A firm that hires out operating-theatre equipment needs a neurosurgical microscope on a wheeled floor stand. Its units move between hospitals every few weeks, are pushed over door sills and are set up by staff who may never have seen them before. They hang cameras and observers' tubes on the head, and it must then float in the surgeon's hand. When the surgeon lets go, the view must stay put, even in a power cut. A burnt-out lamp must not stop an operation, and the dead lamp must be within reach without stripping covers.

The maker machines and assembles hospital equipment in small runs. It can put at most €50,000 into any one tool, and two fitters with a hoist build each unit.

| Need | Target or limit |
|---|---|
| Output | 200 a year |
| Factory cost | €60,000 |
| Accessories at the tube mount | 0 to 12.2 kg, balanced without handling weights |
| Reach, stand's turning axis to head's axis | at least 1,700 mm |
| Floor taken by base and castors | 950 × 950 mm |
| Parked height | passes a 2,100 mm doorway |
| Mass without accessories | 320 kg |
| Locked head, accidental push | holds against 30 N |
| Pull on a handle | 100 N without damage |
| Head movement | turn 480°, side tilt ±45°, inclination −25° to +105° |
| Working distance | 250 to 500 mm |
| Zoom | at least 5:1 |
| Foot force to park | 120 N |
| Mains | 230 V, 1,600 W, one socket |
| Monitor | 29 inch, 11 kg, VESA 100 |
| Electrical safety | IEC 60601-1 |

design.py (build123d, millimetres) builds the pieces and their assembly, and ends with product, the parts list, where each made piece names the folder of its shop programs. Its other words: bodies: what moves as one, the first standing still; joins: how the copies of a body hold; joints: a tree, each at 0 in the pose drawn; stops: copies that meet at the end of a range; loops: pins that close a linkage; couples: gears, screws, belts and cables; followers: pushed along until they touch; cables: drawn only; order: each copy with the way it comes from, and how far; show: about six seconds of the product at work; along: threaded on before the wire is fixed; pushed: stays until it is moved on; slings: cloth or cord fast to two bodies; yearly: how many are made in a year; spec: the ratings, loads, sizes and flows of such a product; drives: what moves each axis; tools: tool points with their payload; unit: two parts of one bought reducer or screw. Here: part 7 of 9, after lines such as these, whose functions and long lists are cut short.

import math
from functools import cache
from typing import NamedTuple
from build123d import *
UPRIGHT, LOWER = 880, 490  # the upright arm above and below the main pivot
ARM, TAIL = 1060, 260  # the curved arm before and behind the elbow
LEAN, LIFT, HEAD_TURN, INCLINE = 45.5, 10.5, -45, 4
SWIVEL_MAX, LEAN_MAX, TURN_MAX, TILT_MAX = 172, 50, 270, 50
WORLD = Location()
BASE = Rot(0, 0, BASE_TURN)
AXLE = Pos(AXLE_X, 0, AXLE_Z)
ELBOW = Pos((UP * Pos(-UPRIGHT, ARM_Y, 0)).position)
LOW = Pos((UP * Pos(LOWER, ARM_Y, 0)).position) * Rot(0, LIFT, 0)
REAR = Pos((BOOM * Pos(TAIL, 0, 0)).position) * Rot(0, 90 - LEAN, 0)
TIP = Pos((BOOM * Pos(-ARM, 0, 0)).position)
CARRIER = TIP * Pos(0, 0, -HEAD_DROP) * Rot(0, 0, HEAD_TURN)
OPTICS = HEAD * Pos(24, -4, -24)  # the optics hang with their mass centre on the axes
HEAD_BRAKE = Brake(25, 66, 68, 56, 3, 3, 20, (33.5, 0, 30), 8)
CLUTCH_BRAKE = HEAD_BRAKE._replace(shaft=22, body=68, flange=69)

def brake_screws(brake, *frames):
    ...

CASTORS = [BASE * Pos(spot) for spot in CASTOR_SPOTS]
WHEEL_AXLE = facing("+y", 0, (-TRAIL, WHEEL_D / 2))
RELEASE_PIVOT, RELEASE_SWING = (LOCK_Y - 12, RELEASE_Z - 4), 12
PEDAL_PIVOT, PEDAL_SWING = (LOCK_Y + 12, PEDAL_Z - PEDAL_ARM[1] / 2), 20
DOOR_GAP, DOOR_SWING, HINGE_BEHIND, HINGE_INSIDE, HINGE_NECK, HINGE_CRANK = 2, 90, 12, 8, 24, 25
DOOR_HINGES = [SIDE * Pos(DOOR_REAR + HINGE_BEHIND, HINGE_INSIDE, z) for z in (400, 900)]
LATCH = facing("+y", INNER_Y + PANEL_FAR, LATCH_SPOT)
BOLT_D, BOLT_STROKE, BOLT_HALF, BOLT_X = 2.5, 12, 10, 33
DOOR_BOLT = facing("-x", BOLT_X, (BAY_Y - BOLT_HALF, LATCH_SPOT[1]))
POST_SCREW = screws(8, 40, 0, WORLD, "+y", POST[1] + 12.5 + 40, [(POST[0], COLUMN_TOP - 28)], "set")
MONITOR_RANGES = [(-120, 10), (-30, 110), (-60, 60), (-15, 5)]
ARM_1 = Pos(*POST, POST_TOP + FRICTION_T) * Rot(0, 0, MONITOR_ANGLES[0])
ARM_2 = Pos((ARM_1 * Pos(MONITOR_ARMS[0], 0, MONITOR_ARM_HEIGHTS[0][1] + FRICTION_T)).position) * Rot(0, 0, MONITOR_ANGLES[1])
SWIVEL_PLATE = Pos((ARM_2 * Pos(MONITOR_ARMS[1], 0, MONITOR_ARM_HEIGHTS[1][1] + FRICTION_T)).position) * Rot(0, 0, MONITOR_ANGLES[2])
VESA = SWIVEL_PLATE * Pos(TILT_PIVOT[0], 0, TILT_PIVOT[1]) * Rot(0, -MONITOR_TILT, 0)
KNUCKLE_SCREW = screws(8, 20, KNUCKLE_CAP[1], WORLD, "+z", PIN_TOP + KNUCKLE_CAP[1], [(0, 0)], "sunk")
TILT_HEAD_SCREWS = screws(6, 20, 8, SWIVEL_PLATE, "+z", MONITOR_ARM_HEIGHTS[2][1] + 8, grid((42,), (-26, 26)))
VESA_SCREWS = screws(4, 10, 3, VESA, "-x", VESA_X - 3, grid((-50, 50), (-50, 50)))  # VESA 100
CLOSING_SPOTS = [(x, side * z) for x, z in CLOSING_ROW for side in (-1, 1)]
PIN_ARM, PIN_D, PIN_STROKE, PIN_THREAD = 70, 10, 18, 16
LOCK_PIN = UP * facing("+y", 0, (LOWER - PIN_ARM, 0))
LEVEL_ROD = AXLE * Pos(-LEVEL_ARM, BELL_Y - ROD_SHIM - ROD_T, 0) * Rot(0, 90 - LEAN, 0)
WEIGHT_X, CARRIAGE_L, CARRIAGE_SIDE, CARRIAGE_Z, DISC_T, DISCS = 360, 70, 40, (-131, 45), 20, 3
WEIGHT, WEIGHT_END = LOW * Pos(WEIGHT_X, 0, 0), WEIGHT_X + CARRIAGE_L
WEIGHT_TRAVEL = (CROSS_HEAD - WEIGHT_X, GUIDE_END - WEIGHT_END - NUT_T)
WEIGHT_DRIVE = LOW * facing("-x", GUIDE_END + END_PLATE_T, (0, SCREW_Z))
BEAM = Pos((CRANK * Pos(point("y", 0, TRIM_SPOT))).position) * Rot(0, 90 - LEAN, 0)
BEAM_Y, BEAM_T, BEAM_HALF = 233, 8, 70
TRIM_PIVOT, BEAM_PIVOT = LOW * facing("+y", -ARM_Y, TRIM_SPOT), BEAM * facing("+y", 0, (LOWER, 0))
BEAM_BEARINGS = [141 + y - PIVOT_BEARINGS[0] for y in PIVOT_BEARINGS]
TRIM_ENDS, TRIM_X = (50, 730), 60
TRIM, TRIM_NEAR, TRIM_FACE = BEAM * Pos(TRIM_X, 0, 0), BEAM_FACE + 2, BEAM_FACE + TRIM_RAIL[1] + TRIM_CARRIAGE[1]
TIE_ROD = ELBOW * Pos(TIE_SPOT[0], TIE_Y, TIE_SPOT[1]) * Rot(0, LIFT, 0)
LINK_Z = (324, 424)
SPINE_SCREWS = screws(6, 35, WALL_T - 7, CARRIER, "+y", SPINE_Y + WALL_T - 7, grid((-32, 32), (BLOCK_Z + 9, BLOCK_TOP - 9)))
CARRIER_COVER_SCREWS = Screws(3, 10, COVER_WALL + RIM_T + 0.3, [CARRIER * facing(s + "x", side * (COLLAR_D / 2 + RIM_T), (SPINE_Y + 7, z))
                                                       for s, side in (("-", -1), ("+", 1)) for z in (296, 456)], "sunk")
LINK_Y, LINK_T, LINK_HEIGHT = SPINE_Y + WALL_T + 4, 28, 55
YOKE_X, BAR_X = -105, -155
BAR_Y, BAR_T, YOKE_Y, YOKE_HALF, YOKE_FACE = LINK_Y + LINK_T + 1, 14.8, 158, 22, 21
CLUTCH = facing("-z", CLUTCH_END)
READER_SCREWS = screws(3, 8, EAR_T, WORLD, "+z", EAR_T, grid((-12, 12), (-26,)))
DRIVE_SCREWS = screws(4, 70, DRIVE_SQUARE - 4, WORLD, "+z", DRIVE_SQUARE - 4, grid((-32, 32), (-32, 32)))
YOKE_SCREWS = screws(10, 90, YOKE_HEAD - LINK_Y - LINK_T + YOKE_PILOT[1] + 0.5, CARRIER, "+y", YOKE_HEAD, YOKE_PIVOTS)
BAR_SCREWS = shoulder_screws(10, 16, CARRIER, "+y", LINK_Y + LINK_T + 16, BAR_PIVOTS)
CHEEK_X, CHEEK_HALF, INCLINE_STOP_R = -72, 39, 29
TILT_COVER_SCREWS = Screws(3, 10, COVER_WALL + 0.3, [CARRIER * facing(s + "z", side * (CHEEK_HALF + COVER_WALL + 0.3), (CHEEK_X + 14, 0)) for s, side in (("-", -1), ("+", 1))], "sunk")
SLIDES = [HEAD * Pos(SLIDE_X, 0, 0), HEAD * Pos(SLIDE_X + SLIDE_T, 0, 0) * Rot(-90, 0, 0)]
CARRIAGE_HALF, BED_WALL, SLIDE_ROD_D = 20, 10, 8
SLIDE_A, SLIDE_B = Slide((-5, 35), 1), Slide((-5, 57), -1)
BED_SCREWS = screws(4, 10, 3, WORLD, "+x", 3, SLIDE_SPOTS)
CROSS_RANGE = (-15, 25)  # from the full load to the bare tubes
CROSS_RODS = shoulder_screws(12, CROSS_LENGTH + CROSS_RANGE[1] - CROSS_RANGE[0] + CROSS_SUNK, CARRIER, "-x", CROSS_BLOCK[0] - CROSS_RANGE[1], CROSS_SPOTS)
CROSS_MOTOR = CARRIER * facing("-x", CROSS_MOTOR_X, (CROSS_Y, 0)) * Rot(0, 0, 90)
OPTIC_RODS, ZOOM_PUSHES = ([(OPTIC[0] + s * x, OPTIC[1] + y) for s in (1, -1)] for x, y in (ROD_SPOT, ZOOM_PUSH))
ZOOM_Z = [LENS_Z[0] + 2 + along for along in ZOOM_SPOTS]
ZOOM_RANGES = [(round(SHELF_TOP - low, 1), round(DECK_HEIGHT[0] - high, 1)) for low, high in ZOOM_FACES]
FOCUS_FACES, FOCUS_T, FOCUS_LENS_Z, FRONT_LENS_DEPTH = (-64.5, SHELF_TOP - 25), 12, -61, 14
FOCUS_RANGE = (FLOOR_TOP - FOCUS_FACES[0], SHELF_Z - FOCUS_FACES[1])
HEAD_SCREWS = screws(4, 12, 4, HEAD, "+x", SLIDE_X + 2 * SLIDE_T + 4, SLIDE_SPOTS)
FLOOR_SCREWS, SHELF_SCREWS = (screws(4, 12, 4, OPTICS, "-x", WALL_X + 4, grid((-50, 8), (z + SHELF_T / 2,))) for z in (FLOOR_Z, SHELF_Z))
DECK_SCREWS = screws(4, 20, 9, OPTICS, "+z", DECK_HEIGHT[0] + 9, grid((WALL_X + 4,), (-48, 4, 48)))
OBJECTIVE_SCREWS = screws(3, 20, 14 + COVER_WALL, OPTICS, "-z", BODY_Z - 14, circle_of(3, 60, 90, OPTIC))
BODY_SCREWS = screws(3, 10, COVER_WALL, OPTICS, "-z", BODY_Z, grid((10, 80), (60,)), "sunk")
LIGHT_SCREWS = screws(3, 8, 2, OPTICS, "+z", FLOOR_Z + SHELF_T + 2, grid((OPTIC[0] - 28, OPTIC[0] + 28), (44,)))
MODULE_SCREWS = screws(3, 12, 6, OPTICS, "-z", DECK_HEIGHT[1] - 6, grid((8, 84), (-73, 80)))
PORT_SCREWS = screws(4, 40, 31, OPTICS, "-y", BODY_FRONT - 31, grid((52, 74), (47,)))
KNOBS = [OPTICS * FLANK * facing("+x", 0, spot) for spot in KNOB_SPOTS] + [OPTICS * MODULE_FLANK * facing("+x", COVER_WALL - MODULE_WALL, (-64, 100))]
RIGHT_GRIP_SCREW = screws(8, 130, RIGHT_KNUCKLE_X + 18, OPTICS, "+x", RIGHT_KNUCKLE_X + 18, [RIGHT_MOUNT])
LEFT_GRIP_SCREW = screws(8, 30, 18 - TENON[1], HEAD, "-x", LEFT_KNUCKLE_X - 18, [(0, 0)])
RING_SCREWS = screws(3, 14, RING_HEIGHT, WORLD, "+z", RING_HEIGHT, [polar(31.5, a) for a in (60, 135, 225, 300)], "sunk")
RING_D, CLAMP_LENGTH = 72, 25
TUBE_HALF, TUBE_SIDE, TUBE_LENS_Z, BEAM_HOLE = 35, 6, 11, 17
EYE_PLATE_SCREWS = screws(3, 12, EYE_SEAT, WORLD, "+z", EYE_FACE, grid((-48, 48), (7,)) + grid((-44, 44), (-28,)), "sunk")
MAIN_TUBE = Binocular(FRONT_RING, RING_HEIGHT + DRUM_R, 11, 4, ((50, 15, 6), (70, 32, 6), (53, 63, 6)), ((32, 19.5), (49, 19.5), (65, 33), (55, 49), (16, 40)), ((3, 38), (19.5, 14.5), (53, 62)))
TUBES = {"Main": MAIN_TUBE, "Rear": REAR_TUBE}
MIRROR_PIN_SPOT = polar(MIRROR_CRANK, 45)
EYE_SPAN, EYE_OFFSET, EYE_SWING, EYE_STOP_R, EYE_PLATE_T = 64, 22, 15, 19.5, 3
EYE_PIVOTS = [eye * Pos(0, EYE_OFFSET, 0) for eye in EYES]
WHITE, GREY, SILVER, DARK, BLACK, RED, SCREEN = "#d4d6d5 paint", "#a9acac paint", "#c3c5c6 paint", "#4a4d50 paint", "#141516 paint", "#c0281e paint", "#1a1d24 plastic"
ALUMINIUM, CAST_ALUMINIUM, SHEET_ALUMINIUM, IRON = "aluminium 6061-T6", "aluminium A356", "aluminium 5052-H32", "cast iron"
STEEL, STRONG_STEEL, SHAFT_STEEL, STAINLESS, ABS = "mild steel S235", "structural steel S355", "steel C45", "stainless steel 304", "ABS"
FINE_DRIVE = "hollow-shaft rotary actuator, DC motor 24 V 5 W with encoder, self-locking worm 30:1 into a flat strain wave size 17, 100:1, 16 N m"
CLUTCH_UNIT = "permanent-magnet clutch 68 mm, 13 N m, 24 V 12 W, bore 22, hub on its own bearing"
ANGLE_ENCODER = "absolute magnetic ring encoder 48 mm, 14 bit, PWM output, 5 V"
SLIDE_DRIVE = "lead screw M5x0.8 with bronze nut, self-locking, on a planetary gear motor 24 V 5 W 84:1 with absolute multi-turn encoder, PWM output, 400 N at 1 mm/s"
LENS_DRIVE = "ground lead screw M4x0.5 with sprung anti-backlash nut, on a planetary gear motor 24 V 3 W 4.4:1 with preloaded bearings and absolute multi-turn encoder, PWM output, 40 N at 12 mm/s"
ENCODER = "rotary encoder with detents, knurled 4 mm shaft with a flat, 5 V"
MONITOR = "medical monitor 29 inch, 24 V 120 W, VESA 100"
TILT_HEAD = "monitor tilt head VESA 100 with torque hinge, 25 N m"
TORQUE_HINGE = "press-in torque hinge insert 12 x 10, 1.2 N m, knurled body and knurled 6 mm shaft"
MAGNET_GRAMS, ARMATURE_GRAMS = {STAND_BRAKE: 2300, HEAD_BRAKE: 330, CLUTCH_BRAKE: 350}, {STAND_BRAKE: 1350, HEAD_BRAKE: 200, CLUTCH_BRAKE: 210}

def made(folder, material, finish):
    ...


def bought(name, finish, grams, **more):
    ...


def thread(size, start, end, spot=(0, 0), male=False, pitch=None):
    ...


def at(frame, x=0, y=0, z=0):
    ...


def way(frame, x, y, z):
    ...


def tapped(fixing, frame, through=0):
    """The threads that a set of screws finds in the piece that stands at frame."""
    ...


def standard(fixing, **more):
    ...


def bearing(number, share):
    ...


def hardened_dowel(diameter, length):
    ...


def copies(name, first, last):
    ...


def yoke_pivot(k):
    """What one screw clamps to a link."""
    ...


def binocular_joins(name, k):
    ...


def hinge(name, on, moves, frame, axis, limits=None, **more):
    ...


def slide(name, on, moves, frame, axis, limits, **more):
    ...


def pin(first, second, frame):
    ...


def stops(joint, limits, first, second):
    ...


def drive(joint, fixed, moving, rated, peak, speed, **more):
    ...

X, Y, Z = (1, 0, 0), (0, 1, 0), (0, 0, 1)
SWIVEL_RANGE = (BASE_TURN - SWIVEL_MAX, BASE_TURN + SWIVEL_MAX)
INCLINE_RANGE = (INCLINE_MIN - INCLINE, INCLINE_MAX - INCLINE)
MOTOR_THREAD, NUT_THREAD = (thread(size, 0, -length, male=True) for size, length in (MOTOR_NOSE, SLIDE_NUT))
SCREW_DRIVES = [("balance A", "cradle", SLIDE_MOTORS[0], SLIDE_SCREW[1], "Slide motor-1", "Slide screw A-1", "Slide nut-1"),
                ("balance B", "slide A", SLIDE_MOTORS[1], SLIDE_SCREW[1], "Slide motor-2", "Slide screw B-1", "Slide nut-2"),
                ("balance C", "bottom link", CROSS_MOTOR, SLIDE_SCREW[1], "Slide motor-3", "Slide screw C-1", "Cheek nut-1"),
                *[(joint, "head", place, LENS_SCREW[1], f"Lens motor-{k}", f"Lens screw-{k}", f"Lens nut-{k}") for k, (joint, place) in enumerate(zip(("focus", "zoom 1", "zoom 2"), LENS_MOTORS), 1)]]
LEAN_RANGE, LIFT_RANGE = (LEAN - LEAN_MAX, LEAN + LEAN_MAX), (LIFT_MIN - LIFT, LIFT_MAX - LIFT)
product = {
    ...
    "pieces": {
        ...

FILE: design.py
        "Fine drive output": bought(FINE_DRIVE, "steel", 190, threads=tapped(brake_screws(HEAD_BRAKE, CLUTCH), WORLD, 8)),
        "Clutch magnet": bought(CLUTCH_UNIT, "blackened steel", MAGNET_GRAMS[CLUTCH_BRAKE]),
        "Clutch armature": bought(CLUTCH_UNIT, "blackened steel", ARMATURE_GRAMS[CLUTCH_BRAKE]),
        "Key 22": bought("parallel key DIN 6885 A 6x6x20", "steel", 5),
        "Angle ring": bought(f"ring for an {ANGLE_ENCODER}", "stainless steel", 8),
        "Angle reader": bought(f"read head of an {ANGLE_ENCODER}", "black plastic", 4),
        "Reader screw": standard(READER_SCREWS),
        "Drive screw": standard(DRIVE_SCREWS),
        "Spine screw": standard(SPINE_SCREWS),
        "Carrier cover": made("carrier_cover", ABS, WHITE),
        "Head display": bought("colour display module 3.2 inch, 5 V", "#16324f plastic", 25),
        "Status lamp": bought("panel indicator LED 5 mm, 2 V 4 mA", "#c0281e plastic", 0.1),
        "Carrier cover screw": standard(CARRIER_COVER_SCREWS, finish=WHITE),
        "Tilt cheek": made("tilt_cheek", ALUMINIUM, WHITE),
        "Bottom link": made("bottom_link", ALUMINIUM, WHITE),
        "Bush 16x20": bought("plain bush 16 x 18 x 20, PTFE-lined bronze", "bronze", 8),
        "Cheek screw": standard(CROSS_RODS),
        "Dowel 8x24": hardened_dowel(8, 24),
        "Incline shaft": made("incline_shaft", SHAFT_STEEL, "stainless steel"),
        "Tilt cover": made("tilt_cover", ABS, WHITE),
        "Tilt cover screw": standard(TILT_COVER_SCREWS, finish=WHITE),
        "Yoke bar": made("yoke_bar", ALUMINIUM, WHITE),
        "Bar screw": standard(BAR_SCREWS),
        "Yoke pin": made("yoke_pin", SHAFT_STEEL, "blackened steel"),
        "Yoke": made("yoke", CAST_ALUMINIUM, WHITE),
        "Loom grommet": bought("split rubber cable grommet 22 x 22 x 20, six leads", "black rubber", 9),
        "Bearing 6003 inner ring": bearing(6003, 0.3),
        "Bearing 6003 outer ring": bearing(6003, 0.7),
        "Inner spacer 22": bought("spacer collar 17.1 x 22 x 22, ground", "steel", 26),
        "Yoke washer": bought("plain washer DIN 7349 10.5 x 25 x 4", "blackened steel", 13),
        "Yoke screw": standard(YOKE_SCREWS),
        "Slide bed A": made("slide_bed_a", ALUMINIUM, "aluminium"),
        "Slide bed B": made("slide_bed_b", ALUMINIUM, "aluminium"),
        "Bed screw": standard(BED_SCREWS),
        "Slide carriage": made("slide_carriage", "aluminium 7075-T6", "aluminium"),
        **{f"Guide pin {name}": bought(f"precision shaft {SLIDE_ROD_D} h6 x {kind.ends[1] - kind.ends[0]}, hardened", "chrome", grams) for name, kind, grams in (("A", SLIDE_A, 41), ("B", SLIDE_B, 49))},
        "Slide motor": bought(SLIDE_DRIVE, "#2b2d2f paint", 85, threads=[MOTOR_THREAD]),
        **{f"Slide screw {name}": bought(SLIDE_DRIVE, "stainless steel", grams) for name, grams in (("A", 9), ("B", 12), ("C", 8))},
        "Slide nut": bought(SLIDE_DRIVE, "bronze", 10, threads=[NUT_THREAD]),
        "Cheek nut": bought(SLIDE_DRIVE, "bronze", 29, threads=[NUT_THREAD]),
        "Optics wall": made("optics_wall", ALUMINIUM, WHITE),
        "Optics floor": made("optics_floor", STEEL, "blackened steel"),
        "Frame screw": standard(FLOOR_SCREWS),
        "Illuminator": bought("coaxial light guide illuminator with motorised iris, 24 V", "#2b2d2f paint", 280),
        "Light screw": standard(LIGHT_SCREWS),
        "Optics shelf": made("optics_shelf", ALUMINIUM, BLACK),
        "Lens 20": bought("cemented apochromat, 20 mm, f +45, coated", "clear", 4, material="glass"),
        "Head screw": standard(HEAD_SCREWS),
        "Focus laser": bought("laser diode module 6 x 18, 635 nm class 1, 5 V", "brass", 3),
        "Focus carriage": made("focus_carriage", ALUMINIUM, BLACK),
        "Lens 50": bought("cemented apochromat, 50 mm, f +150, coated", "clear", 45, material="glass"),
        "Bush 6x10": bought("plain bush 6 x 8 x 10, PTFE-lined bronze", "bronze", 1.6),
        "Lens motor": bought(LENS_DRIVE, "#2b2d2f paint", 55, threads=[MOTOR_THREAD]),
        "Lens screw": bought(LENS_DRIVE, "stainless steel", 6),
        "Lens nut": bought(LENS_DRIVE, "bronze", 4),
        "Zoom carriage": made("zoom_carriage", ALUMINIUM, BLACK),
        "Zoom lens": bought("cemented negative achromat, 20 mm, f -25, coated", "clear", 4, material="glass"),
        "Optics deck": made("optics_deck", ALUMINIUM, BLACK),
        "Deck screw": standard(DECK_SCREWS),
        "Guide pin 138": bought("precision shaft 6 h6 x 138, hardened", "chrome", 31),
        "Guide pin 72": bought("precision shaft 6 h6 x 72, hardened", "chrome", 16),
        "Beam splitter": bought("stereo beam splitter with video lens and motorised changeover prism, 24 V", "clear", 190, material="glass"),
        "Relay prism": bought("cemented deflecting prism, 38 degrees", "clear", 100, material="glass"),
        "Camera": bought("HD camera head, half-inch sensor, SDI output, 5 V", "#2b2d2f paint", 60),
        "Top module": made("top_module", CAST_ALUMINIUM, WHITE),
        "Encoder": bought(ENCODER, "zinc steel", 4, threads=[thread(7, -2.5, 3.5, male=True, pitch=0.75)]),
        "Encoder shaft": bought(ENCODER, "zinc steel", 2),
        "Panel nut": bought("panel nut M7x0.75", "zinc steel", 0.7, threads=[thread(7, 0, 1.8, pitch=0.75)]),
        "Splitter knob": made("knob", ABS, SILVER),
        "Tube ring": made("tube_ring", ALUMINIUM, BLACK),
        "Dowel 4x10": hardened_dowel(4, 10),
        "Ring screw": standard(RING_SCREWS),
        "Module screw": standard(MODULE_SCREWS),
        "Optics cover": made("optics_cover", ABS, WHITE),
        "Knob": made("knob", ABS, BLACK),
        "Readout": bought("display module 1.3 inch, 5 V", SCREEN, 4),
        "Body screw": standard(BODY_SCREWS, finish=WHITE),
        "Objective cell": made("objective_cell", "brass C360", BLACK),
        "Front lens": bought("cemented negative achromat, 50 mm, f -150, coated", "clear", 38, material="glass"),
        "Objective screw": standard(OBJECTIVE_SCREWS, finish="blackened steel"),
        "Port block": made("port_block", ALUMINIUM, BLACK),
        "Side prism": bought("deflecting prism in an 18 mm barrel, 90 degrees", "clear", 14, material="glass"),
        "Side port": made("side_port", ALUMINIUM, BLACK),
        "Port cap": made("port_cap", ALUMINIUM, BLACK),
        "Port screw": standard(PORT_SCREWS),
        "Main tube": made("main_tube", ALUMINIUM, BLACK),
        "Main lid": made("main_lid", ALUMINIUM, BLACK),
        "Main bridge": made("tube_bridge", ALUMINIUM, BLACK),
        "Main eye plate": made("eye_plate", ALUMINIUM, BLACK),
        **{f"{name} bellows": bought("light-tight rectangular bellows of coated fabric", "black fabric", 3, material="fabric") for name in TUBES},
        **{f"{name} tube lens": bought(f"cemented achromat, 20 mm, f +{f}, coated", "clear", 3, material="glass") for name, f in zip(TUBES, (170, 200))},
        "Lid screw": standard(MAIN_TUBE.lid_screws),
        "Fixed mirror": bought("first-surface mirror 46 x 28 x 2", "chrome", 6.5, material="glass"),
        "Mirror carrier": made("mirror_carrier", ALUMINIUM, BLACK),
        "Hinge mirror": bought("first-surface mirror 46 x 34 x 2", "chrome", 8, material="glass"),
        "Dowel 6x70": hardened_dowel(6, 70),
        "Dowel 4x20": hardened_dowel(4, 20),
        "Torque insert": bought(TORQUE_HINGE, "zinc steel", 6),
        "Torque shaft": bought(TORQUE_HINGE, "steel", 4),
        **{f"{side} Porro prism": bought(f"cemented Porro II prism 20 mm, {side.lower()}-hand, BaK4, coated", "clear", 50, material="glass") for side in ("Left", "Right")},
        "Eye plate screw": standard(EYE_PLATE_SCREWS),
        "Dowel 3x8": hardened_dowel(3, 8),
        "Prism plate": made("prism_plate", SHEET_ALUMINIUM, WHITE),
        "Eye spring": bought("wave spring washer 25.3 x 31, 2 high when free, 60 N at 1 mm", "blackened steel", 0.5, material="spring steel"),
        "Eye pivot": made("eye_pivot", "brass C360", "brass"),
        "Prism housing": made("prism_housing", ABS, WHITE),
        "Rhomboid prism": bought("rhomboid prism 22 x 25, offset 22, BaK4, coated", "clear", 37, material="glass"),
        "Eyepiece": bought("wide-field eyepiece 10x/21, 30 mm barrel, with dioptre ring, eyecup and sprung retaining ring", BLACK, 110),
        "Ring clamp": bought("knurled clamp screw M4 x 25", "stainless steel", 6, threads=[thread(4, 0, -CLAMP_LENGTH, male=True)]),
        "Rear tube": made("rear_tube", ALUMINIUM, WHITE),
        "Rear lid": made("rear_lid", ALUMINIUM, WHITE),
        "Rear bridge": made("tube_bridge", ALUMINIUM, WHITE),
        "Rear eye plate": made("eye_plate", ALUMINIUM, WHITE),
        "Grip spindle": made("grip_spindle", ALUMINIUM, "aluminium"),
        "Dowel 3x12": hardened_dowel(3, 12),
        "Grip knuckle": made("grip_knuckle", STAINLESS, WHITE),
        "Right grip arm": made("right_grip_arm", STAINLESS, WHITE),
        "Grip front": made("grip_front", ABS, BLACK),
        "Grip back": made("grip_back", ABS, BLACK),
        "Grip button": bought("sealed push button 7 mm with coding resistor, 24 V 0.1 A", SILVER, 2),
        "Release button": bought("sealed push button 7 mm, two poles, one with a coding resistor, 24 V 0.1 A", DARK, 2),
        "Right grip screw": standard(RIGHT_GRIP_SCREW),
        "Left grip arm": made("left_grip_arm", STAINLESS, WHITE),
        "Left grip screw": standard(LEFT_GRIP_SCREW),
        "Monitor post": made("monitor_post", SHAFT_STEEL, WHITE),
        "Post screw": standard(POST_SCREW),
        "Knuckle pin": made("knuckle_pin", SHAFT_STEEL, "blackened steel"),
        "Friction washer": made("friction_washer", "acetal (POM)", "white plastic"),
        "Inner monitor arm": made("inner_monitor_arm", ALUMINIUM, WHITE),
        "Bush 30x25": bought("plain bush 30 x 34 x 25, PTFE-lined bronze", "bronze", 40),
        "Wave spring": bought("wave spring washer 30.4 x 47, 3 high when free, 400 N at 1 mm", "blackened steel", 4, material="spring steel"),
        "Knuckle cap": made("knuckle_cap", STAINLESS, "stainless steel"),
        "Knuckle screw": standard(KNUCKLE_SCREW),
        "Outer monitor arm": made("outer_monitor_arm", ALUMINIUM, WHITE),
        "Monitor swivel": made("monitor_swivel", ALUMINIUM, BLACK),
        "Monitor": bought(MONITOR, GREY, 10500, threads=tapped(VESA_SCREWS, VESA)),
        "Monitor screen": bought(MONITOR, SCREEN, 600),
        "Tilt head stem": bought(TILT_HEAD, BLACK, 550),
        "Tilt head plate": bought(TILT_HEAD, BLACK, 420),
        "Dowel 4x40": hardened_dowel(4, 40),
        "VESA screw": standard(VESA_SCREWS),
        "Tilt head screw": standard(TILT_HEAD_SCREWS),
    },
    "bodies": {
        "base": ["Base frame-1", *copies("Castor head", 1, 4), *copies("Castor bolt", 1, 4), "Pedal unit-1", "Inner spacer 32-1",
            "Lock screw-1", "Lock screw-2", "Base cover-1", "Pedal apron-1", *copies("Base cover screw", 1, 4), "Dowel 12x36-1", "Swivel spindle-1",
            *copies("Spindle screw", 1, 6), "Bearing 6010 inner ring-1", "Bearing 6010 inner ring-2", "Key 50-1", "Stand brake armature-1", "Lock nut KM10-1"],
        "castor 1": ["Castor fork-1"],
        "wheel 1": ["Castor wheels-1", "Castor tyre-1", "Castor tyre-2"],
        "castor 2": ["Castor fork-2"],
        "wheel 2": ["Castor wheels-2", "Castor tyre-3", "Castor tyre-4"],
        "castor 3": ["Castor fork-3"],
        "wheel 3": ["Castor wheels-3", "Castor tyre-5", "Castor tyre-6"],
        "castor 4": ["Castor fork-4"],
        "wheel 4": ["Castor wheels-4", "Castor tyre-7", "Castor tyre-8"],
        "pedal": ["Pedal lever-1", "Brake pedal-1", "Pedal screw-1", "Pedal screw-2"],
        "release lever": ["Release lever-1", "Release pedal-1", "Release screw-1", "Release screw-2"],
        "column": ["Dowel 12x36-2", "Deck-1", "Air grille-1", *copies("Grille screw", 1, 4), "Swivel hub-1", *copies("Hub screw", 1, 6),
            *copies("Bearing 6010 inner ring", 3, 6), "Bearing 6010 outer ring-1", "Bearing 6010 outer ring-2", "Bearing spacer-1",
            *copies("Pillar M5x130", 1, 4), "Column-1", *copies("Foot screw", 1, 4), "Key 50-2", "Key 50-3", "Stand brake magnet-1", "Stand brake armature-2",
            "Stand brake armature-3", *copies("Stand brake screw", 1, 4), "Lock nut KM10-2", "Lock nut KM10-3", "Inner panel-1",
            *copies("Column panel screw", 1, 5), "Loom gland-1", "Cable bush 12-1", "Cable bush 12-2", "Cable bush 9-1", "Main axle-1", "Column key-1",
            "Equipment plate-1", *copies("Plate screw", 1, 6), "Cable bush 24-1", "Xenon lamp-1", "Xenon lamp-2", "Lamp changer-1", "Lamp supply-1",
            "Lamp supply-2", "DC supply-1", "Video computer-1", *copies("Unit screw", 1, 14), "Chassis earth screw-1", "Chassis earth screw-2",
            "Door bolt body-1", *copies("Door bolt screw", 1, 2),
            *copies("Pillar M3x10", 1, 4), "Axis board-1", *copies("Board screw", 1, 4), "Front panel-1", *copies("Clinch nut", 1, 6), "Rear panel-1", "Fan-1",
            "Fan-2", *copies("Fan screw", 1, 8), "Mains inlet-1", "Inlet screw-1", "Inlet screw-2", "Earth stud-1", "Earth washer-1", "Earth lug-1", "Earth nut-1", "Earth nut-2", "Hood-1",
            "Hook-1", "Hook-2", "Push rail-1", "Rail post-1", "Rail post-2", "Rail plug-1", "Rail cap-1", "Rail screw-1", "Rail screw-2", "Rail end screw-1",
            "Touch case-1", *copies("Touch case screw", 1, 4), "Touch panel-1", "Touch glass-1", *copies("Touch screw", 1, 4), "Hood cap-1",
            *copies("Front panel screw", 1, 3), *copies("Rear panel screw", 1, 3), *copies("Hood screw", 1, 4), "Door switch-1", "Latch body-1",
            *copies("Hinge stud", 1, 4), "Hinge foot-1", "Hinge foot-2", *copies("Hinge nut", 1, 4), "Inner spacer 32-2", *copies("Torque sensor", 1, 3),
            "Nose cover-1", *copies("Nose screw", 1, 4), "Barrel-1", *copies("Barrel screw", 1, 3), *copies("Axle spacer", 1, 3),
            "Loom eye-1", "Lean shroud-1", "Lift shroud-1", *copies("Shroud screw", 1, 4), "Dowel 8x70-1", "Anchor plate-1", "Rod screw-3", "Rod shim-3", "Bearing 6000 inner ring-1", "Dowel 8x24-2", "Monitor post-1", "Post screw-1", "Knuckle pin-1", "Friction washer-1",
            "Wave spring-1", "Knuckle cap-1", "Knuckle screw-1"],
        "door": ["Door-1", "Earth stud-2", "Earth washer-2", "Earth lug-2", "Earth nut-3", "Earth nut-4", *copies("Hinge stud", 5, 8), "Hinge neck-1",
            "Hinge neck-2", *copies("Hinge nut", 5, 8), "Door magnet-1"],
        "door latch": ["Latch stud-1"],
        "door bolt": ["Door bolt-1"],
        "upright": ["Bearing 6010 outer ring-3", "Bearing 6010 outer ring-4", "Bearing spacer-2", "Circlip-1", "Stand brake magnet-2", *copies("Stand brake screw", 5, 8),
            "Upright-1", "Dowel 20x60-1", "Upper cover-1", *copies("Cover boss", 1, 8), "Lower cover-1", *copies("Upright cover screw", 1, 8), "Pivot pin-1",
            "Pivot pin-2", "Hub cap-1", "Hub cap-2", *copies("Bearing 6906 inner ring", 1, 5), "Far spacer-1", "Near spacer-1", "Pivot washer-1",
            "Pivot washer-2", "Pivot cap-1", "Pivot cap-2", "Pivot screw-1", "Pivot screw-2", "Long spacer-1",
            "Lock pin body-1", "Entry gland-1", "Closing plate-1", *copies("Closing screw", 1, len(CLOSING_SPOTS)), "Loom eye-2", "Exit bush-1"],
        "lock pin": ["Lock pin-1"],
        "arm": ["Elbow housing-1", "Bearing 6906 outer ring-1", "Bearing 6906 outer ring-2", "Bearing 6001 inner ring-3", "Bearing 6001 inner ring-4",
            "Needle bearing outer ring-1", "Curved tube-1", "Tip housing-1", *copies("Tube screw", 1, 4), "Tip cover-1",
            "Collar 3.9-2", "Collar 30-1", "Collar 1.9-1", "Tip screw-1"],
        "rear link": [*copies("Bearing 6001 inner ring", 1, 2), "Needle bearing inner ring-1", "Needle bearing outer ring-2", "Tail sleeve-1",
            "Collar 3.9-1", "Link tube-1", "Link fork-1", "Link eye-1", "Link boss-1", "Tail screw-1", "Crank screw-1"],
        "bell crank": ["Bearing 6906 outer ring-3", "Bell crank-1", "Rod screw-1", "Rod screw-2", "Rod shim-1", "Rod shim-2", "Bearing 6000 inner ring-2", "Bearing 6000 inner ring-3"],
        "level rod": ["Level rod-1", "Bearing 6000 outer ring-1", "Bearing 6000 outer ring-2"],
        "tie rod": ["Tie rod-1", "Bearing 6000 outer ring-3", "Bearing 6000 outer ring-4"],
        "crank": ["Bearing 6010 outer ring-5", "Bearing 6010 outer ring-6", "Circlip-2", "Stand brake magnet-3", *copies("Stand brake screw", 9, 12),
            "Bearing 6001 outer ring-1", "Bearing 6001 outer ring-2", "Lift crank-1", "Dowel 20x85-1", "Trim pin-1", "Bearing 6001 inner ring-7", "Brake cap-1", "Brake cap screw-1", "Brake cap screw-2"],
        "lower link": ["Bearing 6906 outer ring-4", "Bearing 6906 outer ring-5", "Needle bearing inner ring-2", "Lower link-1",
            "Guide rod-1", "Guide rod-2", "Guide bolt-1", "Guide bolt-2", "Pillar M5x90-1", "Pillar M5x90-2", "Lower sleeve-1",
            "Lower screw-1", "Weight motor-1", "End plate-1", *copies("Weight motor screw", 1, 4), "End switch-1", "Guide screw-1", "Guide screw-2",
            "Near shell-1", *copies("Shell screw", 1, 6), "Far shell-1", "Buffer-1", "Buffer-2", "Skid spacer-1", "Skid spacer-2", "Skid end spacer-1", "Skid-1",
            "Skid rubber-1", "Skid screw-1", "Skid screw-2", "Skid end screw-1", "Trim pivot-1", *copies("Trim pivot screw", 1, 4), *copies("Bearing 6906 inner ring", 6, 7),
            "Long spacer-2", "Trim cap-1", "Trim cap screw-1", "Loom eye-3"],
        "weight": ["Weight carriage-1", "Inner cheek-1", *copies("Bush 25x20", 1, 4), *copies("Weight disc", 1, 2 * DISCS), "Outer cheek-1", "Tie bolt-1", "Tie bolt-2", "Weight nut-1",
            "Tie nut-1", "Tie nut-2", "Nut screw-1", "Nut screw-2"],
        "weight screw": ["Weight screw-1"],
        "trim beam": ["Trim beam-1", "Trim hub-1", *copies("Trim hub screw", 1, 4), *copies("Bearing 6906 outer ring", 6, 7), "Bearing 6001 outer ring-7", "Loom eye-4",
            "Trim slide-1", *copies("Trim slide screw", 1, 5), *copies("Pillar M5x125", 1, 3), "Trim cover-1", *copies("Shell screw", 7, 9)],
        "lean trim": ["Trim carriage-1", "Trim weight-1", *copies("Trim weight screw", 1, 4)],
        "hanger": ["Bearing 6001 outer ring-3", "Bearing 6001 outer ring-4", "Rod screw-4", "Rod shim-4", "Bearing 6000 inner ring-4", "Hanger-1", "Hanger collar-1", *copies("Collar screw", 1, 4),
            "Dowel 5x16-1", "Head spindle-1", *copies("Head spindle screw", 1, 4), "Bearing 6805 inner ring-1", "Bearing 6805 inner ring-2", "Key 25-1",
            "Head brake armature-1", "Lock nut KM5-1", "Inner spacer 23-1", "Rotary joint rotor-1", "Rotor screw-1"],
        "stop ring": ["Stop ring-1"],
        "carrier": [*copies("Pillar M3x10", 5, 8), "Axis board-2", *copies("Board screw", 5, 8), "Dowel 5x16-2", "Carrier block-1",
            *copies("Bearing 6805 outer ring", 1, 6), "Turn spacer-1", "Head brake magnet-1", *copies("Head brake screw", 1, 4), "Carrier spine-1",
            "Shaft spacer-1", "Shaft spacer-2", "Fine drive-1", *copies("Drive screw", 1, 4), *copies("Spine screw", 1, 4), "Carrier cover-1", "Head display-1",
            "Status lamp-1", *copies("Carrier cover screw", 1, 4), "Rotary joint stator-1", "Rotary joint screw-1", "Angle reader-1", "Reader screw-1", "Reader screw-2"],
        "lower tilt link": ["Inner spacer 11-1", "Bearing 6805 inner ring-3", "Bearing 6805 inner ring-4", "Key 22-1", "Angle ring-1", "Clutch magnet-1", "Clutch armature-1",
            *copies("Head brake screw", 5, 8), "Lock nut KM5-2", "Tilt link-1", "Link clamp-1", "Dowel 8x18-1", "Lower shaft-1", "Link shaft screw-1",
            "Link shaft screw-2", "Fine drive output-1", "Bar screw-2", *yoke_pivot(2), "Bearing 6001 inner ring-6", "Collar 3.9-4", "Collar 3.9-6"],
        "upper tilt link": ["Inner spacer 11-2", "Bearing 6805 inner ring-5", "Bearing 6805 inner ring-6", "Lock nut KM5-3", "Tilt link-2", "Link clamp-2", "Link shaft screw-3",
            "Link shaft screw-4", "Upper shaft-1", *yoke_pivot(3)],
        "tilt housing": ["Bearing 6805 outer ring-7", "Bearing 6805 outer ring-8", "Shaft spacer-3", "Fine drive-2", *copies("Drive screw", 5, 8),
            "Tilt cheek-1", "Cheek screw-1", "Cheek screw-2", "Dowel 8x24-1", "Tilt cover-1", "Tilt cover screw-1", "Tilt cover screw-2", "Cheek nut-1",
            "Angle reader-2", "Reader screw-3", "Reader screw-4"],
        "bottom link": ["Bottom link-1", *copies("Bush 16x20", 1, 4), "Slide motor-3", "Bar screw-1", *yoke_pivot(1), "Bearing 6001 inner ring-5", "Collar 3.9-3", "Collar 3.9-5"],
        "cradle": ["Inner spacer 11-3", "Bearing 6805 inner ring-7", "Bearing 6805 inner ring-8", "Key 22-2", "Angle ring-2", "Clutch magnet-2", "Clutch armature-2",
            *copies("Head brake screw", 9, 12), "Lock nut KM5-4", "Fine drive output-2", "Incline shaft-1", "Slide bed A-1", *copies("Bed screw", 1, 4),
            "Guide pin A-1", "Guide pin A-2", "Slide motor-1", "Grip knuckle-2", "Grip front-2", "Grip back-2", *copies("Grip button", 6, 10), "Release button-3",
            "Release button-4", "Left grip arm-1", "Left grip screw-1"],
        "yoke bar": ["Yoke bar-1", *copies("Bearing 6001 outer ring", 5, 6)],
        "yoke": ["Yoke-1", *copies("Bearing 6003 outer ring", 1, 6), *copies("Loom grommet", 1, 2)],
        "slide A": ["Slide bed B-1", *copies("Bed screw", 5, 8), "Slide carriage-1", "Guide pin B-1", "Guide pin B-2", "Slide motor-2", "Slide nut-1"],

        "head": [*copies("Pillar M3x10", 9, 12), "Optics board-1", *copies("Board screw", 9, 12), "Slide carriage-2", "Slide nut-2", "Optics wall-1",
            "Optics floor-1", *copies("Frame screw", 1, 4), "Illuminator-1", "Light screw-1", "Light screw-2", "Optics shelf-1", *copies("Lens 20", 1, 4), "Guide pin 72-1",
            "Relay prism-1", *copies("Head screw", 1, 4), "Focus laser-1", "Focus laser-2", "Front lens-1", *copies("Lens motor", 1, 3), "Side prism-1",
            "Optics deck-1", *copies("Deck screw", 1, 3), "Guide pin 138-1", "Guide pin 138-2", "Beam splitter-1", "Camera-1", "Top module-1",
            *copies("Encoder", 1, 4), *copies("Panel nut", 1, 4), "Tube ring-1", "Tube ring-2", *copies("Ring screw", 1, 8), *copies("Module screw", 1, 4),
            "Optics cover-1", "Readout-1", "Body screw-1", "Body screw-2", "Objective cell-1", *copies("Objective screw", 1, 3), "Port block-1", "Side port-1",
            "Port cap-1", "Port screw-1", "Port screw-2", "Main tube-1", "Dowel 4x10-1", "Dowel 4x10-2", *copies("Lid screw", 1, 6), *copies("Torque shaft", 1, 4),
            *[f"{name} {copy}" for name in TUBES for copy in ("lid-1", "bellows-1", "tube lens-1", "tube lens-2")], *copies("Fixed mirror", 1, 2), *copies("Dowel 6x70", 1, 2),
            "Ring clamp-1", "Ring clamp-2", "Rear tube-1", "Grip spindle-1", "Dowel 3x12-1", "Dowel 3x12-2", "Grip knuckle-1", "Right grip arm-1", "Grip front-1",
            "Grip back-1", *copies("Grip button", 1, 5), "Release button-1", "Release button-2", "Right grip screw-1"],
        "focus": ["Focus carriage-1", "Lens 50-1", "Bush 6x10-1", "Bush 6x10-2", "Lens nut-1"],
        "zoom 1": ["Zoom carriage-1", "Zoom lens-1", "Zoom lens-2", "Bush 6x10-3", "Bush 6x10-4", "Lens nut-2"],
        "zoom 2": ["Zoom carriage-2", "Zoom lens-3", "Zoom lens-4", "Bush 6x10-5", "Bush 6x10-6", "Lens nut-3"],
        **{f"{joint} screw": [shaft] for joint, *_, shaft, _ in SCREW_DRIVES},
        **{f"eye {k}": [f"{name}-{k}" for name in ("Prism plate", "Prism housing", "Rhomboid prism", "Eyepiece")] for k in range(1, 5)},
        **{f"{name.lower()} bridge": [f"{name} bridge-1", f"{name} eye plate-1", f"Dowel 4x20-{k}", f"Left Porro prism-{k}", f"Right Porro prism-{k}", *copies("Eye plate screw", 4 * k - 3, 4 * k),
                                      *[copy for piece in ("Torque insert", "Dowel 3x8", "Eye spring", "Eye pivot") for copy in copies(piece, 2 * k - 1, 2 * k)]] for k, name in enumerate(TUBES, 1)},
        **{f"{name.lower()} mirror": [f"Mirror carrier-{k}", f"Hinge mirror-{k}"] for k, name in enumerate(TUBES, 1)},
        "knob 4": ["Encoder shaft-1", "Splitter knob-1"],
        "knob 1": ["Encoder shaft-2", "Knob-1"],
        "knob 2": ["Encoder shaft-3", "Knob-2"],
        "knob 3": ["Encoder shaft-4", "Knob-3"],
        "monitor arm 1": ["Dowel 8x24-3", "Knuckle pin-2", "Friction washer-2", "Inner monitor arm-1", "Bush 30x25-1", "Wave spring-2", "Knuckle cap-2",
            "Knuckle screw-2"],
        "monitor arm 2": ["Dowel 8x24-4", "Knuckle pin-3", "Friction washer-3", "Bush 30x25-2", "Wave spring-3", "Knuckle cap-3", "Knuckle screw-3",
            "Outer monitor arm-1"],
        "monitor swivel": ["Bush 30x25-3", "Monitor swivel-1", "Tilt head stem-1", "Tilt head screw-1", "Tilt head screw-2"],
        "monitor": ["Monitor-1", "Monitor screen-1", "Tilt head plate-1", "Dowel 4x40-1", *copies("VESA screw", 1, 4)],
    },
    # The screws of arm, counterweight and head are set with medium thread locker; it is no listed join
    "joins": [
        ["Dowel 12x36-1", "Base frame-1", "press"], ["Bearing 6010 outer ring-1", "Swivel hub-1", "press"], ["Bearing 6010 inner ring-1", "Swivel spindle-1", "press"],
        ["Bearing 6010 outer ring-2", "Swivel hub-1", "press"], ["Bearing 6010 inner ring-2", "Swivel spindle-1", "press"], ["Dowel 12x36-2", "Deck-1", "press"],
        ["Loom gland-1", "Inner panel-1", "press"], ["Cable bush 12-1", "Inner panel-1", "press"], ["Cable bush 9-1", "Inner panel-1", "press"],
        ["Cable bush 12-2", "Inner panel-1", "press"], ["Cable bush 24-1", "Equipment plate-1", "press"], ["Clinch nut-1", "Front panel-1", "press"],
        ["Clinch nut-2", "Front panel-1", "press"], ["Clinch nut-3", "Front panel-1", "press"], ["Clinch nut-4", "Rear panel-1", "press"],
        ["Clinch nut-5", "Rear panel-1", "press"], ["Clinch nut-6", "Rear panel-1", "press"], ["Hook-1", "Hood-1", "press"], ["Hook-2", "Hood-1", "press"],
        ["Rail post-1", "Push rail-1", "weld"], ["Rail post-2", "Push rail-1", "weld"], ["Rail plug-1", "Push rail-1", "weld"], ["Rail cap-1", "Push rail-1", "weld"],
        ["Touch glass-1", "Touch panel-1", "glue"], ["Hood cap-1", "Hood-1", "glue"], ["Pedal apron-1", "Base cover-1", "glue"],

        ["Bearing 6010 outer ring-3", "Upright-1", "press"], ["Bearing 6010 inner ring-3", "Main axle-1", "press"],
        ["Bearing 6010 outer ring-4", "Upright-1", "press"], ["Bearing 6010 inner ring-4", "Main axle-1", "press"], ["Dowel 20x60-1", "Upright-1", "press"],
        ["Cover boss-1", "Upper cover-1", "glue"], ["Cover boss-2", "Upper cover-1", "glue"], ["Cover boss-3", "Upper cover-1", "glue"],
        ["Cover boss-4", "Upper cover-1", "glue"], ["Cover boss-5", "Lower cover-1", "glue"], ["Cover boss-6", "Lower cover-1", "glue"],
        ["Cover boss-7", "Lower cover-1", "glue"], ["Cover boss-8", "Lower cover-1", "glue"], ["Pivot pin-1", "Upright-1", "press"], ["Hub cap-1", "Upright-1", "glue"],
        ["Dowel 8x70-1", "Main axle-1", "press"], ["Bearing 6906 outer ring-1", "Elbow housing-1", "press"], ["Bearing 6906 inner ring-1", "Pivot pin-2", "press"],
        ["Bearing 6906 outer ring-2", "Elbow housing-1", "press"], ["Bearing 6906 inner ring-2", "Pivot pin-2", "press"],
        ["Needle bearing outer ring-1", "Elbow housing-1", "press"], ["Needle bearing inner ring-1", "Tail sleeve-1", "press"],
        ["Curved tube-1", "Elbow housing-1", "glue"], ["Bearing 6906 outer ring-3", "Bell crank-1", "press"], ["Bearing 6906 inner ring-3", "Pivot pin-2", "press"],
        ["Bearing 6000 outer ring-1", "Level rod-1", "press"], ["Bearing 6000 outer ring-2", "Level rod-1", "press"], ["Bearing 6000 outer ring-3", "Tie rod-1", "press"], ["Bearing 6000 outer ring-4", "Tie rod-1", "press"],
        ["Tip housing-1", "Curved tube-1", "glue"], ["Tip cover-1", "Tip housing-1", "glue"], ["Pivot pin-2", "Upright-1", "press"], ["Hub cap-2", "Upright-1", "glue"],
        ["Bearing 6010 outer ring-5", "Lift crank-1", "press"], ["Bearing 6010 inner ring-5", "Main axle-1", "press"],
        ["Bearing 6010 outer ring-6", "Lift crank-1", "press"], ["Bearing 6010 inner ring-6", "Main axle-1", "press"],
        ["Circlip-1", "Upright-1", "snap"], ["Circlip-2", "Lift crank-1", "snap"],
        ["Bearing 6001 outer ring-1", "Lift crank-1", "press"], ["Bearing 6001 outer ring-2", "Lift crank-1", "press"], ["Dowel 20x85-1", "Lift crank-1", "press"],
        ["Bearing 6906 outer ring-4", "Lower link-1", "press"], ["Bearing 6906 inner ring-4", "Pivot pin-1", "press"],
        ["Bearing 6906 outer ring-5", "Lower link-1", "press"], ["Bearing 6906 inner ring-5", "Pivot pin-1", "press"], ["Link fork-1", "Link tube-1", "weld"],
        ["Link eye-1", "Link tube-1", "weld"], ["Link boss-1", "Link tube-1", "weld"], ["Needle bearing outer ring-2", "Link eye-1", "press"],
        ["Needle bearing inner ring-2", "Lower sleeve-1", "press"], *[[copy, "Weight carriage-1", "press"] for copy in copies("Bush 25x20", 1, 4)],
        *[[f"Bearing 6906 {ring} ring-{k}", piece, "press"] for ring, piece in (("outer", "Trim hub-1"), ("inner", "Trim pivot-1")) for k in (6, 7)],
        ["Trim pin-1", "Lift crank-1", "press"], ["Bearing 6001 inner ring-7", "Trim pin-1", "press"], ["Bearing 6001 outer ring-7", "Trim beam-1", "press"],
        ["Bearing 6001 outer ring-3", "Hanger-1", "press"],
        ["Bearing 6001 outer ring-4", "Hanger-1", "press"], ["Dowel 5x16-1", "Hanger collar-1", "press"], ["Bearing 6805 outer ring-1", "Carrier block-1", "press"],
        ["Bearing 6805 inner ring-1", "Head spindle-1", "press"], ["Bearing 6805 outer ring-2", "Carrier block-1", "press"],
        ["Bearing 6805 inner ring-2", "Head spindle-1", "press"], ["Dowel 5x16-2", "Carrier block-1", "press"],
        ["Bearing 6805 outer ring-3", "Carrier spine-1", "press"], ["Bearing 6805 inner ring-3", "Lower shaft-1", "press"],
        ["Bearing 6805 outer ring-4", "Carrier spine-1", "press"], ["Bearing 6805 inner ring-4", "Lower shaft-1", "press"], ["Dowel 8x18-1", "Link clamp-1", "press"],
        ["Bearing 6805 outer ring-5", "Carrier spine-1", "press"], ["Bearing 6805 inner ring-5", "Upper shaft-1", "press"],
        ["Bearing 6805 outer ring-6", "Carrier spine-1", "press"], ["Bearing 6805 inner ring-6", "Upper shaft-1", "press"],
        ["Head display-1", "Carrier cover-1", "glue"], ["Status lamp-1", "Carrier cover-1", "glue"], ["Bearing 6805 outer ring-7", "Tilt cheek-1", "press"],
        ["Bearing 6805 inner ring-7", "Incline shaft-1", "press"], ["Bearing 6805 outer ring-8", "Tilt cheek-1", "press"],
        ["Bearing 6805 inner ring-8", "Incline shaft-1", "press"], ["Dowel 8x24-1", "Tilt cheek-1", "press"],
        *[[copy, "Yoke bar-1", "press"] for copy in copies("Bearing 6001 outer ring", 5, 6)], *[[copy, "Yoke-1", "press"] for copy in copies("Bearing 6003 outer ring", 1, 6)],
        *[[copy, "Yoke-1", "glue"] for copy in copies("Loom grommet", 1, 2)],
        *[[f"Guide pin {name}-{k}", f"Slide bed {name}-1", "press"] for name in "AB" for k in (1, 2)],
        *[[f"Lens nut-{k}", carriage, "glue"] for k, carriage in enumerate(("Focus carriage-1", "Zoom carriage-1", "Zoom carriage-2"), 1)],
        ["Lens 20-1", "Optics shelf-1", "glue"], ["Lens 20-2", "Optics shelf-1", "glue"],
        ["Lens 50-1", "Focus carriage-1", "glue"],
        ["Guide pin 138-1", "Optics deck-1", "press"], ["Guide pin 138-2", "Optics deck-1", "press"],
        ["Beam splitter-1", "Optics deck-1", "glue"],
        ["Splitter knob-1", "Encoder shaft-1", "press"], ["Knob-1", "Encoder shaft-2", "press"],
        ["Knob-2", "Encoder shaft-3", "press"], ["Knob-3", "Encoder shaft-4", "press"], ["Readout-1", "Optics cover-1", "glue"],
        ["Side port-1", "Port block-1", "press"], ["Port cap-1", "Port block-1", "press"],
        ["Eyepiece-1", "Prism housing-1", "press"],
        ["Eyepiece-2", "Prism housing-2", "press"],
        ["Eyepiece-3", "Prism housing-3", "press"],
        ["Eyepiece-4", "Prism housing-4", "press"], ["Right grip arm-1", "Grip knuckle-1", "weld"], ["Grip front-1", "Right grip arm-1", "glue"],
        ["Grip back-1", "Right grip arm-1", "glue"], ["Grip back-1", "Grip front-1", "glue"], ["Grip button-1", "Grip front-1", "glue"],
        ["Grip button-2", "Grip front-1", "glue"], ["Grip button-3", "Grip front-1", "glue"], ["Grip button-4", "Grip front-1", "glue"],
        ["Grip button-5", "Grip front-1", "glue"], ["Release button-1", "Grip back-1", "glue"], ["Release button-2", "Grip back-1", "glue"],
        ["Left grip arm-1", "Grip knuckle-2", "weld"], ["Grip front-2", "Left grip arm-1", "glue"], ["Grip back-2", "Left grip arm-1", "glue"],
        ["Grip back-2", "Grip front-2", "glue"], ["Grip button-6", "Grip front-2", "glue"], ["Grip button-7", "Grip front-2", "glue"],
        ["Grip button-8", "Grip front-2", "glue"], ["Grip button-9", "Grip front-2", "glue"], ["Grip button-10", "Grip front-2", "glue"],
        ["Release button-3", "Grip back-2", "glue"], ["Release button-4", "Grip back-2", "glue"], ["Dowel 8x24-2", "Monitor post-1", "press"],
        ["Knuckle pin-1", "Monitor post-1", "press"], ["Bush 30x25-1", "Inner monitor arm-1", "press"], ["Dowel 8x24-3", "Inner monitor arm-1", "press"],
        ["Knuckle pin-2", "Inner monitor arm-1", "press"], ["Bush 30x25-2", "Outer monitor arm-1", "press"], ["Dowel 8x24-4", "Outer monitor arm-1", "press"],
        ["Knuckle pin-3", "Outer monitor arm-1", "press"], ["Bush 30x25-3", "Monitor swivel-1", "press"], ["Monitor screen-1", "Monitor-1", "glue"],
        ["Dowel 4x40-1", "Tilt head plate-1", "press"],
        ["Earth stud-1", "Rear panel-1", "press"], ["Earth stud-2", "Door-1", "press"], ["Latch body-1", "Inner panel-1", "press"], ["Door switch-1", "Front panel-1", "glue"],
        ["Door magnet-1", "Door-1", "glue"], *[[stud, "Rear panel-1", "press"] for stud in copies("Hinge stud", 1, 4)], *[[stud, "Door-1", "press"] for stud in copies("Hinge stud", 5, 8)],
        *[[copy, "Main axle-1", "glue"] for copy in copies("Torque sensor", 1, 3)], ["Exit bush-1", "Upright-1", "press"], ["Entry gland-1", "Lower cover-1", "glue"],
        ["Buffer-1", "Lower link-1", "glue"], ["Buffer-2", "Lower link-1", "glue"], ["Skid rubber-1", "Skid-1", "glue"],
        ["Angle ring-1", "Clutch armature-1", "glue"], ["Angle ring-2", "Clutch armature-2", "glue"],
        *[[copy, "Bottom link-1", "press"] for copy in copies("Bush 16x20", 1, 4)],
        ["Dowel 3x12-1", "Grip spindle-1", "press"], ["Dowel 3x12-2", "Grip spindle-1", "press"],
        ["Lens 20-3", "Optics deck-1", "glue"], ["Lens 20-4", "Optics deck-1", "glue"], ["Focus laser-1", "Optics shelf-1", "glue"], ["Focus laser-2", "Optics shelf-1", "glue"],
        ["Guide pin 72-1", "Optics deck-1", "press"], ["Relay prism-1", "Optics deck-1", "glue"], ["Camera-1", "Beam splitter-1", "glue"], ["Side prism-1", "Port block-1", "glue"],
        ["Front lens-1", "Objective cell-1", "glue"], ["Dowel 4x10-1", "Tube ring-1", "press"], ["Dowel 4x10-2", "Tube ring-2", "press"],
        *[[f"Zoom lens-{k}", f"Zoom carriage-{(k + 1) // 2}", "glue"] for k in range(1, 5)],
        *[[f"Bush 6x10-{k}", carriage, "press"] for k, carriage in enumerate(["Focus carriage-1"] * 2 + ["Zoom carriage-1"] * 2 + ["Zoom carriage-2"] * 2, 1)],
        *[[f"{name}-{k}", body, "press"] for name in ("Dowel 3x8", "Eye pivot") for k, body in enumerate(["Main eye plate-1"] * 2 + ["Rear eye plate-1"] * 2, 1)],
        *[join for k, name in enumerate(TUBES, 1) for join in binocular_joins(name, k)],
        *[[f"{name}-{k}", f"Prism housing-{k}", "glue"] for name in ("Prism plate", "Rhomboid prism") for k in range(1, 5)],
    ],
    "joints": [
        hinge("swivel", "base", "column", WORLD, Z, SWIVEL_RANGE, holds_by=["Stand brake magnet-1", "Stand brake armature-1"]),
        # Lean and lift share their room: leaning right back needs the arm low and the head inclined. Between the stops of
        # each axis, the rear link's two buffers and the counterweight's skid end the poses that they don't share; "after" gives a pose with the whole range
        hinge("lean", "column", "upright", AXLE, Y, LEAN_RANGE, holds_by=["Stand brake magnet-2", "Stand brake armature-2"], after={"lift": 5.5 - LIFT, "incline": 80}),
        hinge("lift", "column", "crank", AXLE, Y, LIFT_RANGE, holds_by=["Stand brake magnet-3", "Stand brake armature-3"], after={"lean": LEAN - 36}),
        hinge("elbow", "upright", "arm", ELBOW, Y),
        hinge("crank pin", "crank", "rear link", REAR * Pos(UPRIGHT, 0, 0), Y),
        hinge("lower pivot", "upright", "lower link", LOW, Y),
        hinge("level foot", "column", "level rod", LEVEL_ROD, Y),
        hinge("bell pivot", "upright", "bell crank", ELBOW, Y),
        hinge("tie root", "bell crank", "tie rod", TIE_ROD, Y),
        hinge("tip", "arm", "hanger", TIP, Y),
        hinge("head turn", "hanger", "carrier", CARRIER, Z, (-TURN_MAX, TURN_MAX), holds_by=["Head brake magnet-1", "Head brake armature-1"]),
        hinge("lost motion", "hanger", "stop ring", CARRIER, Z, (-TURN_MAX / 2, TURN_MAX / 2)),
        hinge("side tilt", "carrier", "lower tilt link", CARRIER * Pos(0, LINK_Y, LINK_Z[0]), Y, (-TILT_MAX, TILT_MAX)),
        hinge("upper link", "carrier", "upper tilt link", CARRIER * Pos(0, LINK_Y, LINK_Z[1]), Y),
        hinge("yoke top", "lower tilt link", "yoke", CARRIER * Pos(YOKE_X, YOKE_Y, LINK_Z[0]), Y),
        hinge("bar top", "lower tilt link", "yoke bar", CARRIER * Pos(BAR_X, BAR_Y, LINK_Z[0]), Y),
        hinge("yoke foot", "yoke", "bottom link", CARRIER * Pos(YOKE_X, YOKE_Y, 0), Y),
        slide("balance C", "bottom link", "tilt housing", CROSS_MOTOR, (0, 0, -1), CROSS_RANGE),
        hinge("incline", "tilt housing", "cradle", CARRIER * Pos(CHEEK_X, 0, 0), X, INCLINE_RANGE),
        slide("balance A", "cradle", "slide A", SLIDES[0], Y, SLIDE_A.travel),
        slide("balance B", "slide A", "head", SLIDES[1], Y, SLIDE_B.travel),
        *[slide(f"zoom {k}", "head", f"zoom {k}", OPTICS * Pos(*spot, z), Z, limits) for k, (spot, z, limits) in enumerate(zip(OPTIC_RODS, ZOOM_Z, ZOOM_RANGES), 1)],
        slide("focus", "head", "focus", OPTICS * Pos(*OPTIC_RODS[1], FOCUS_LENS_Z), Z, FOCUS_RANGE),
        *[hinge(f"{joint} screw", body, f"{joint} screw", place, Z) for joint, body, place, *_ in SCREW_DRIVES],
        *[hinge(f"{name.lower()} tube tilt", "head", f"{name.lower()} bridge", kind.bridge, (-1, 0, 0), kind.limits, holds_by=[f"Torque insert-{2 * k}", f"Torque shaft-{2 * k}"])
          for k, (name, kind) in enumerate(TUBES.items(), 1)],
        *[hinge(f"{name.lower()} mirror", "head", f"{name.lower()} mirror", kind.carrier, (-1, 0, 0)) for name, kind in TUBES.items()],
        *[hinge(f"eye {k}", "main bridge" if k < 3 else "rear bridge", f"eye {k}", pivot, Z, (-EYE_SWING, EYE_SWING), holds_by=[f"Eye spring-{k}", f"Prism plate-{k}"]) for k, pivot in enumerate(EYE_PIVOTS, 1)],
        *[hinge(f"knob {k}", "head", f"knob {k}", place, Z, holds_by=[f"Encoder-{k % 4 + 1}", f"Encoder shaft-{k % 4 + 1}"]) for k, place in enumerate(KNOBS, 1)],
        slide("weight", "lower link", "weight", WEIGHT, X, WEIGHT_TRAVEL),
        hinge("weight screw", "lower link", "weight screw", WEIGHT_DRIVE, Z),
        hinge("beam pivot", "lower link", "trim beam", BEAM_PIVOT * Pos(0, 0, BEAM_BEARINGS[0]), Z),
        slide("lean trim", "trim beam", "lean trim", TRIM * Pos(0, TRIM_FACE, 0), X, [end - TRIM_X for end in TRIM_ENDS]),
        slide("lock pin", "upright", "lock pin", LOCK_PIN, Z, (0, PIN_STROKE), holds_by=["Lock pin body-1", "Lock pin-1"], after={"lean": LEAN, "lift": -LIFT}),
        hinge("monitor 1", "column", "monitor arm 1", ARM_1, Z, MONITOR_RANGES[0], holds_by=["Friction washer-1", "Inner monitor arm-1"]),
        hinge("monitor 2", "monitor arm 1", "monitor arm 2", ARM_2, Z, MONITOR_RANGES[1], holds_by=["Friction washer-2", "Outer monitor arm-1"]),
        hinge("monitor 3", "monitor arm 2", "monitor swivel", SWIVEL_PLATE, Z, MONITOR_RANGES[2], holds_by=["Friction washer-3", "Monitor swivel-1"]),
        hinge("monitor 4", "monitor swivel", "monitor", VESA, Y, MONITOR_RANGES[3], holds_by=["Tilt head stem-1", "Tilt head plate-1"]),
        *[hinge(f"castor {k}", "base", f"castor {k}", place, Z, holds_by=[f"Castor head-{k}", f"Castor fork-{k}"]) for k, place in enumerate(CASTORS, 1)],
        *[hinge(f"wheel {k}", f"castor {k}", f"wheel {k}", place * WHEEL_AXLE, Z, holds_by=[f"Castor fork-{k}", f"Castor wheels-{k}"]) for k, place in enumerate(CASTORS, 1)],
        hinge("parking brake", "base", "pedal", BASE * Pos(0, *PEDAL_PIVOT), X, (0, PEDAL_SWING), holds_by=["Pedal unit-1", "Pedal lever-1"]),
        hinge("brake release", "base", "release lever", BASE * Pos(0, *RELEASE_PIVOT), X, (0, RELEASE_SWING), holds_by=["Pedal unit-1", "Release lever-1"]),
        hinge("door latch", "column", "door latch", LATCH, Z, (0, 90), holds_by=["Latch body-1", "Latch stud-1"]),
        slide("door bolt", "column", "door bolt", DOOR_BOLT, Z, (0, BOLT_STROKE), holds_by=["Door bolt body-1", "Door bolt-1"]),
        hinge("door", "column", "door", DOOR_HINGES[0], Z, (0, DOOR_SWING), holds_by=["Hinge foot-1", "Hinge neck-1"], after={"door latch": 90}),
    ],
    "loops": [
        pin("arm", "rear link", REAR), pin("lower link", "rear link", REAR * Pos(UPRIGHT + LOWER, 0, 0)), pin("crank", "trim beam", BEAM * Pos(0, BEAM_Y, 0)),
        pin("level rod", "bell crank", LEVEL_ROD * Pos(-UPRIGHT, 0, 0)), pin("tie rod", "hanger", TIE_ROD * Pos(-ARM, 0, 0)),
        pin("upper tilt link", "yoke", CARRIER * Pos(YOKE_X, YOKE_Y, LINK_Z[1])), pin("yoke bar", "bottom link", CARRIER * Pos(BAR_X, BAR_Y, 0)),
        *[{"between": [f"{name.lower()} mirror", f"{name.lower()} bridge"], "type": "slot", "at": at(kind.bridge, 3 + TUBE_SIDE - TUBE_HALF, *MIRROR_PIN_SPOT), "axis": way(kind.ring, *X), "along": way(kind.carrier, *Z)}
          for name, kind in TUBES.items()],
    ],
    "stops": [
        *stops("swivel", SWIVEL_RANGE, "Dowel 12x36-2", "Dowel 12x36-1"),
        *stops("lean", LEAN_RANGE, "Dowel 20x60-1", "Anchor plate-1"),
        *stops("lift", LIFT_RANGE, "Dowel 20x85-1", "Anchor plate-1"),
        *stops("head turn", (-TURN_MAX, TURN_MAX), "Stop ring-1", "Dowel 5x16-1"),
        *stops("side tilt", (-TILT_MAX, TILT_MAX), "Dowel 8x18-1", "Carrier spine-1"),
        *stops("incline", INCLINE_RANGE, "Dowel 8x24-1", "Incline shaft-1"),
        *[stop for k, (name, kind) in enumerate(TUBES.items(), 1) for stop in stops(f"{name.lower()} tube tilt", kind.limits, f"Dowel 4x20-{k}", f"{name} tube-1")],
        *[stop for k in range(1, 5) for stop in stops(f"eye {k}", (-EYE_SWING, EYE_SWING), f"Dowel 3x8-{k}", f"Prism plate-{k}")],
        *stops("monitor 1", MONITOR_RANGES[0], "Dowel 8x24-2", "Inner monitor arm-1"),
        *stops("monitor 2", MONITOR_RANGES[1], "Dowel 8x24-3", "Outer monitor arm-1"),
        *stops("monitor 3", MONITOR_RANGES[2], "Dowel 8x24-4", "Monitor swivel-1"),
        *stops("monitor 4", MONITOR_RANGES[3], "Dowel 4x40-1", "Tilt head stem-1"),
    ],
    "followers": [{"joint": "lost motion", "between": ["Stop ring-1", "Dowel 5x16-2"], "pushed": True}],
    "slings": [[f"{name} bellows-1", "head", f"{name.lower()} bridge"] for name in TUBES],
    "couples": [{"follows": "weight screw", "drive": "weight", "ratio": 180, "between": ["Weight screw-1", "Weight nut-1"], "unit": True},
                *[{"follows": f"{joint} screw", "drive": joint, "ratio": 360 / lead, "between": [shaft, nut], "unit": True} for joint, _, _, lead, _, shaft, nut in SCREW_DRIVES]],
    # The six main axes are moved by hand and held by their brakes; motors only trim the balance, tilt the head finely, zoom and focus.
    # Side tilt and incline are clutched to their fine drives, which limits them to 13 N m; both halves of a clutch are listed on the moving body
    # The clutches close without power, and the drives' worms lock themselves, so both axes then stand fast.
    # A ring on each shaft gives its angle; a fine drive stays within 20 degrees of its middle, and runs back there whenever its clutch is open.
    # Lean and lift are trimmed until the torque sensors in the main axle read zero; the head's three slides are trimmed by the fine drives' current.
    "drives": [
        drive("side tilt", "Fine drive-1", "Fine drive output-1", 13, 13, 2, brake=True),
        drive("incline", "Fine drive-2", "Fine drive output-2", 13, 13, 2, brake=True),
        drive("weight", "Weight motor-1", "Weight screw-1", 1100, 1600, 4),
        drive("lean trim", "Trim slide-1", "Trim carriage-1", 300, 450, 8),
        *[drive(joint, motor, shaft, 400, 560, 1) for joint, *_, motor, shaft, _ in SCREW_DRIVES[:3]],
        *[drive(joint, motor, shaft, 40, 60, 12) for joint, *_, motor, shaft, _ in SCREW_DRIVES[3:]],
    ],
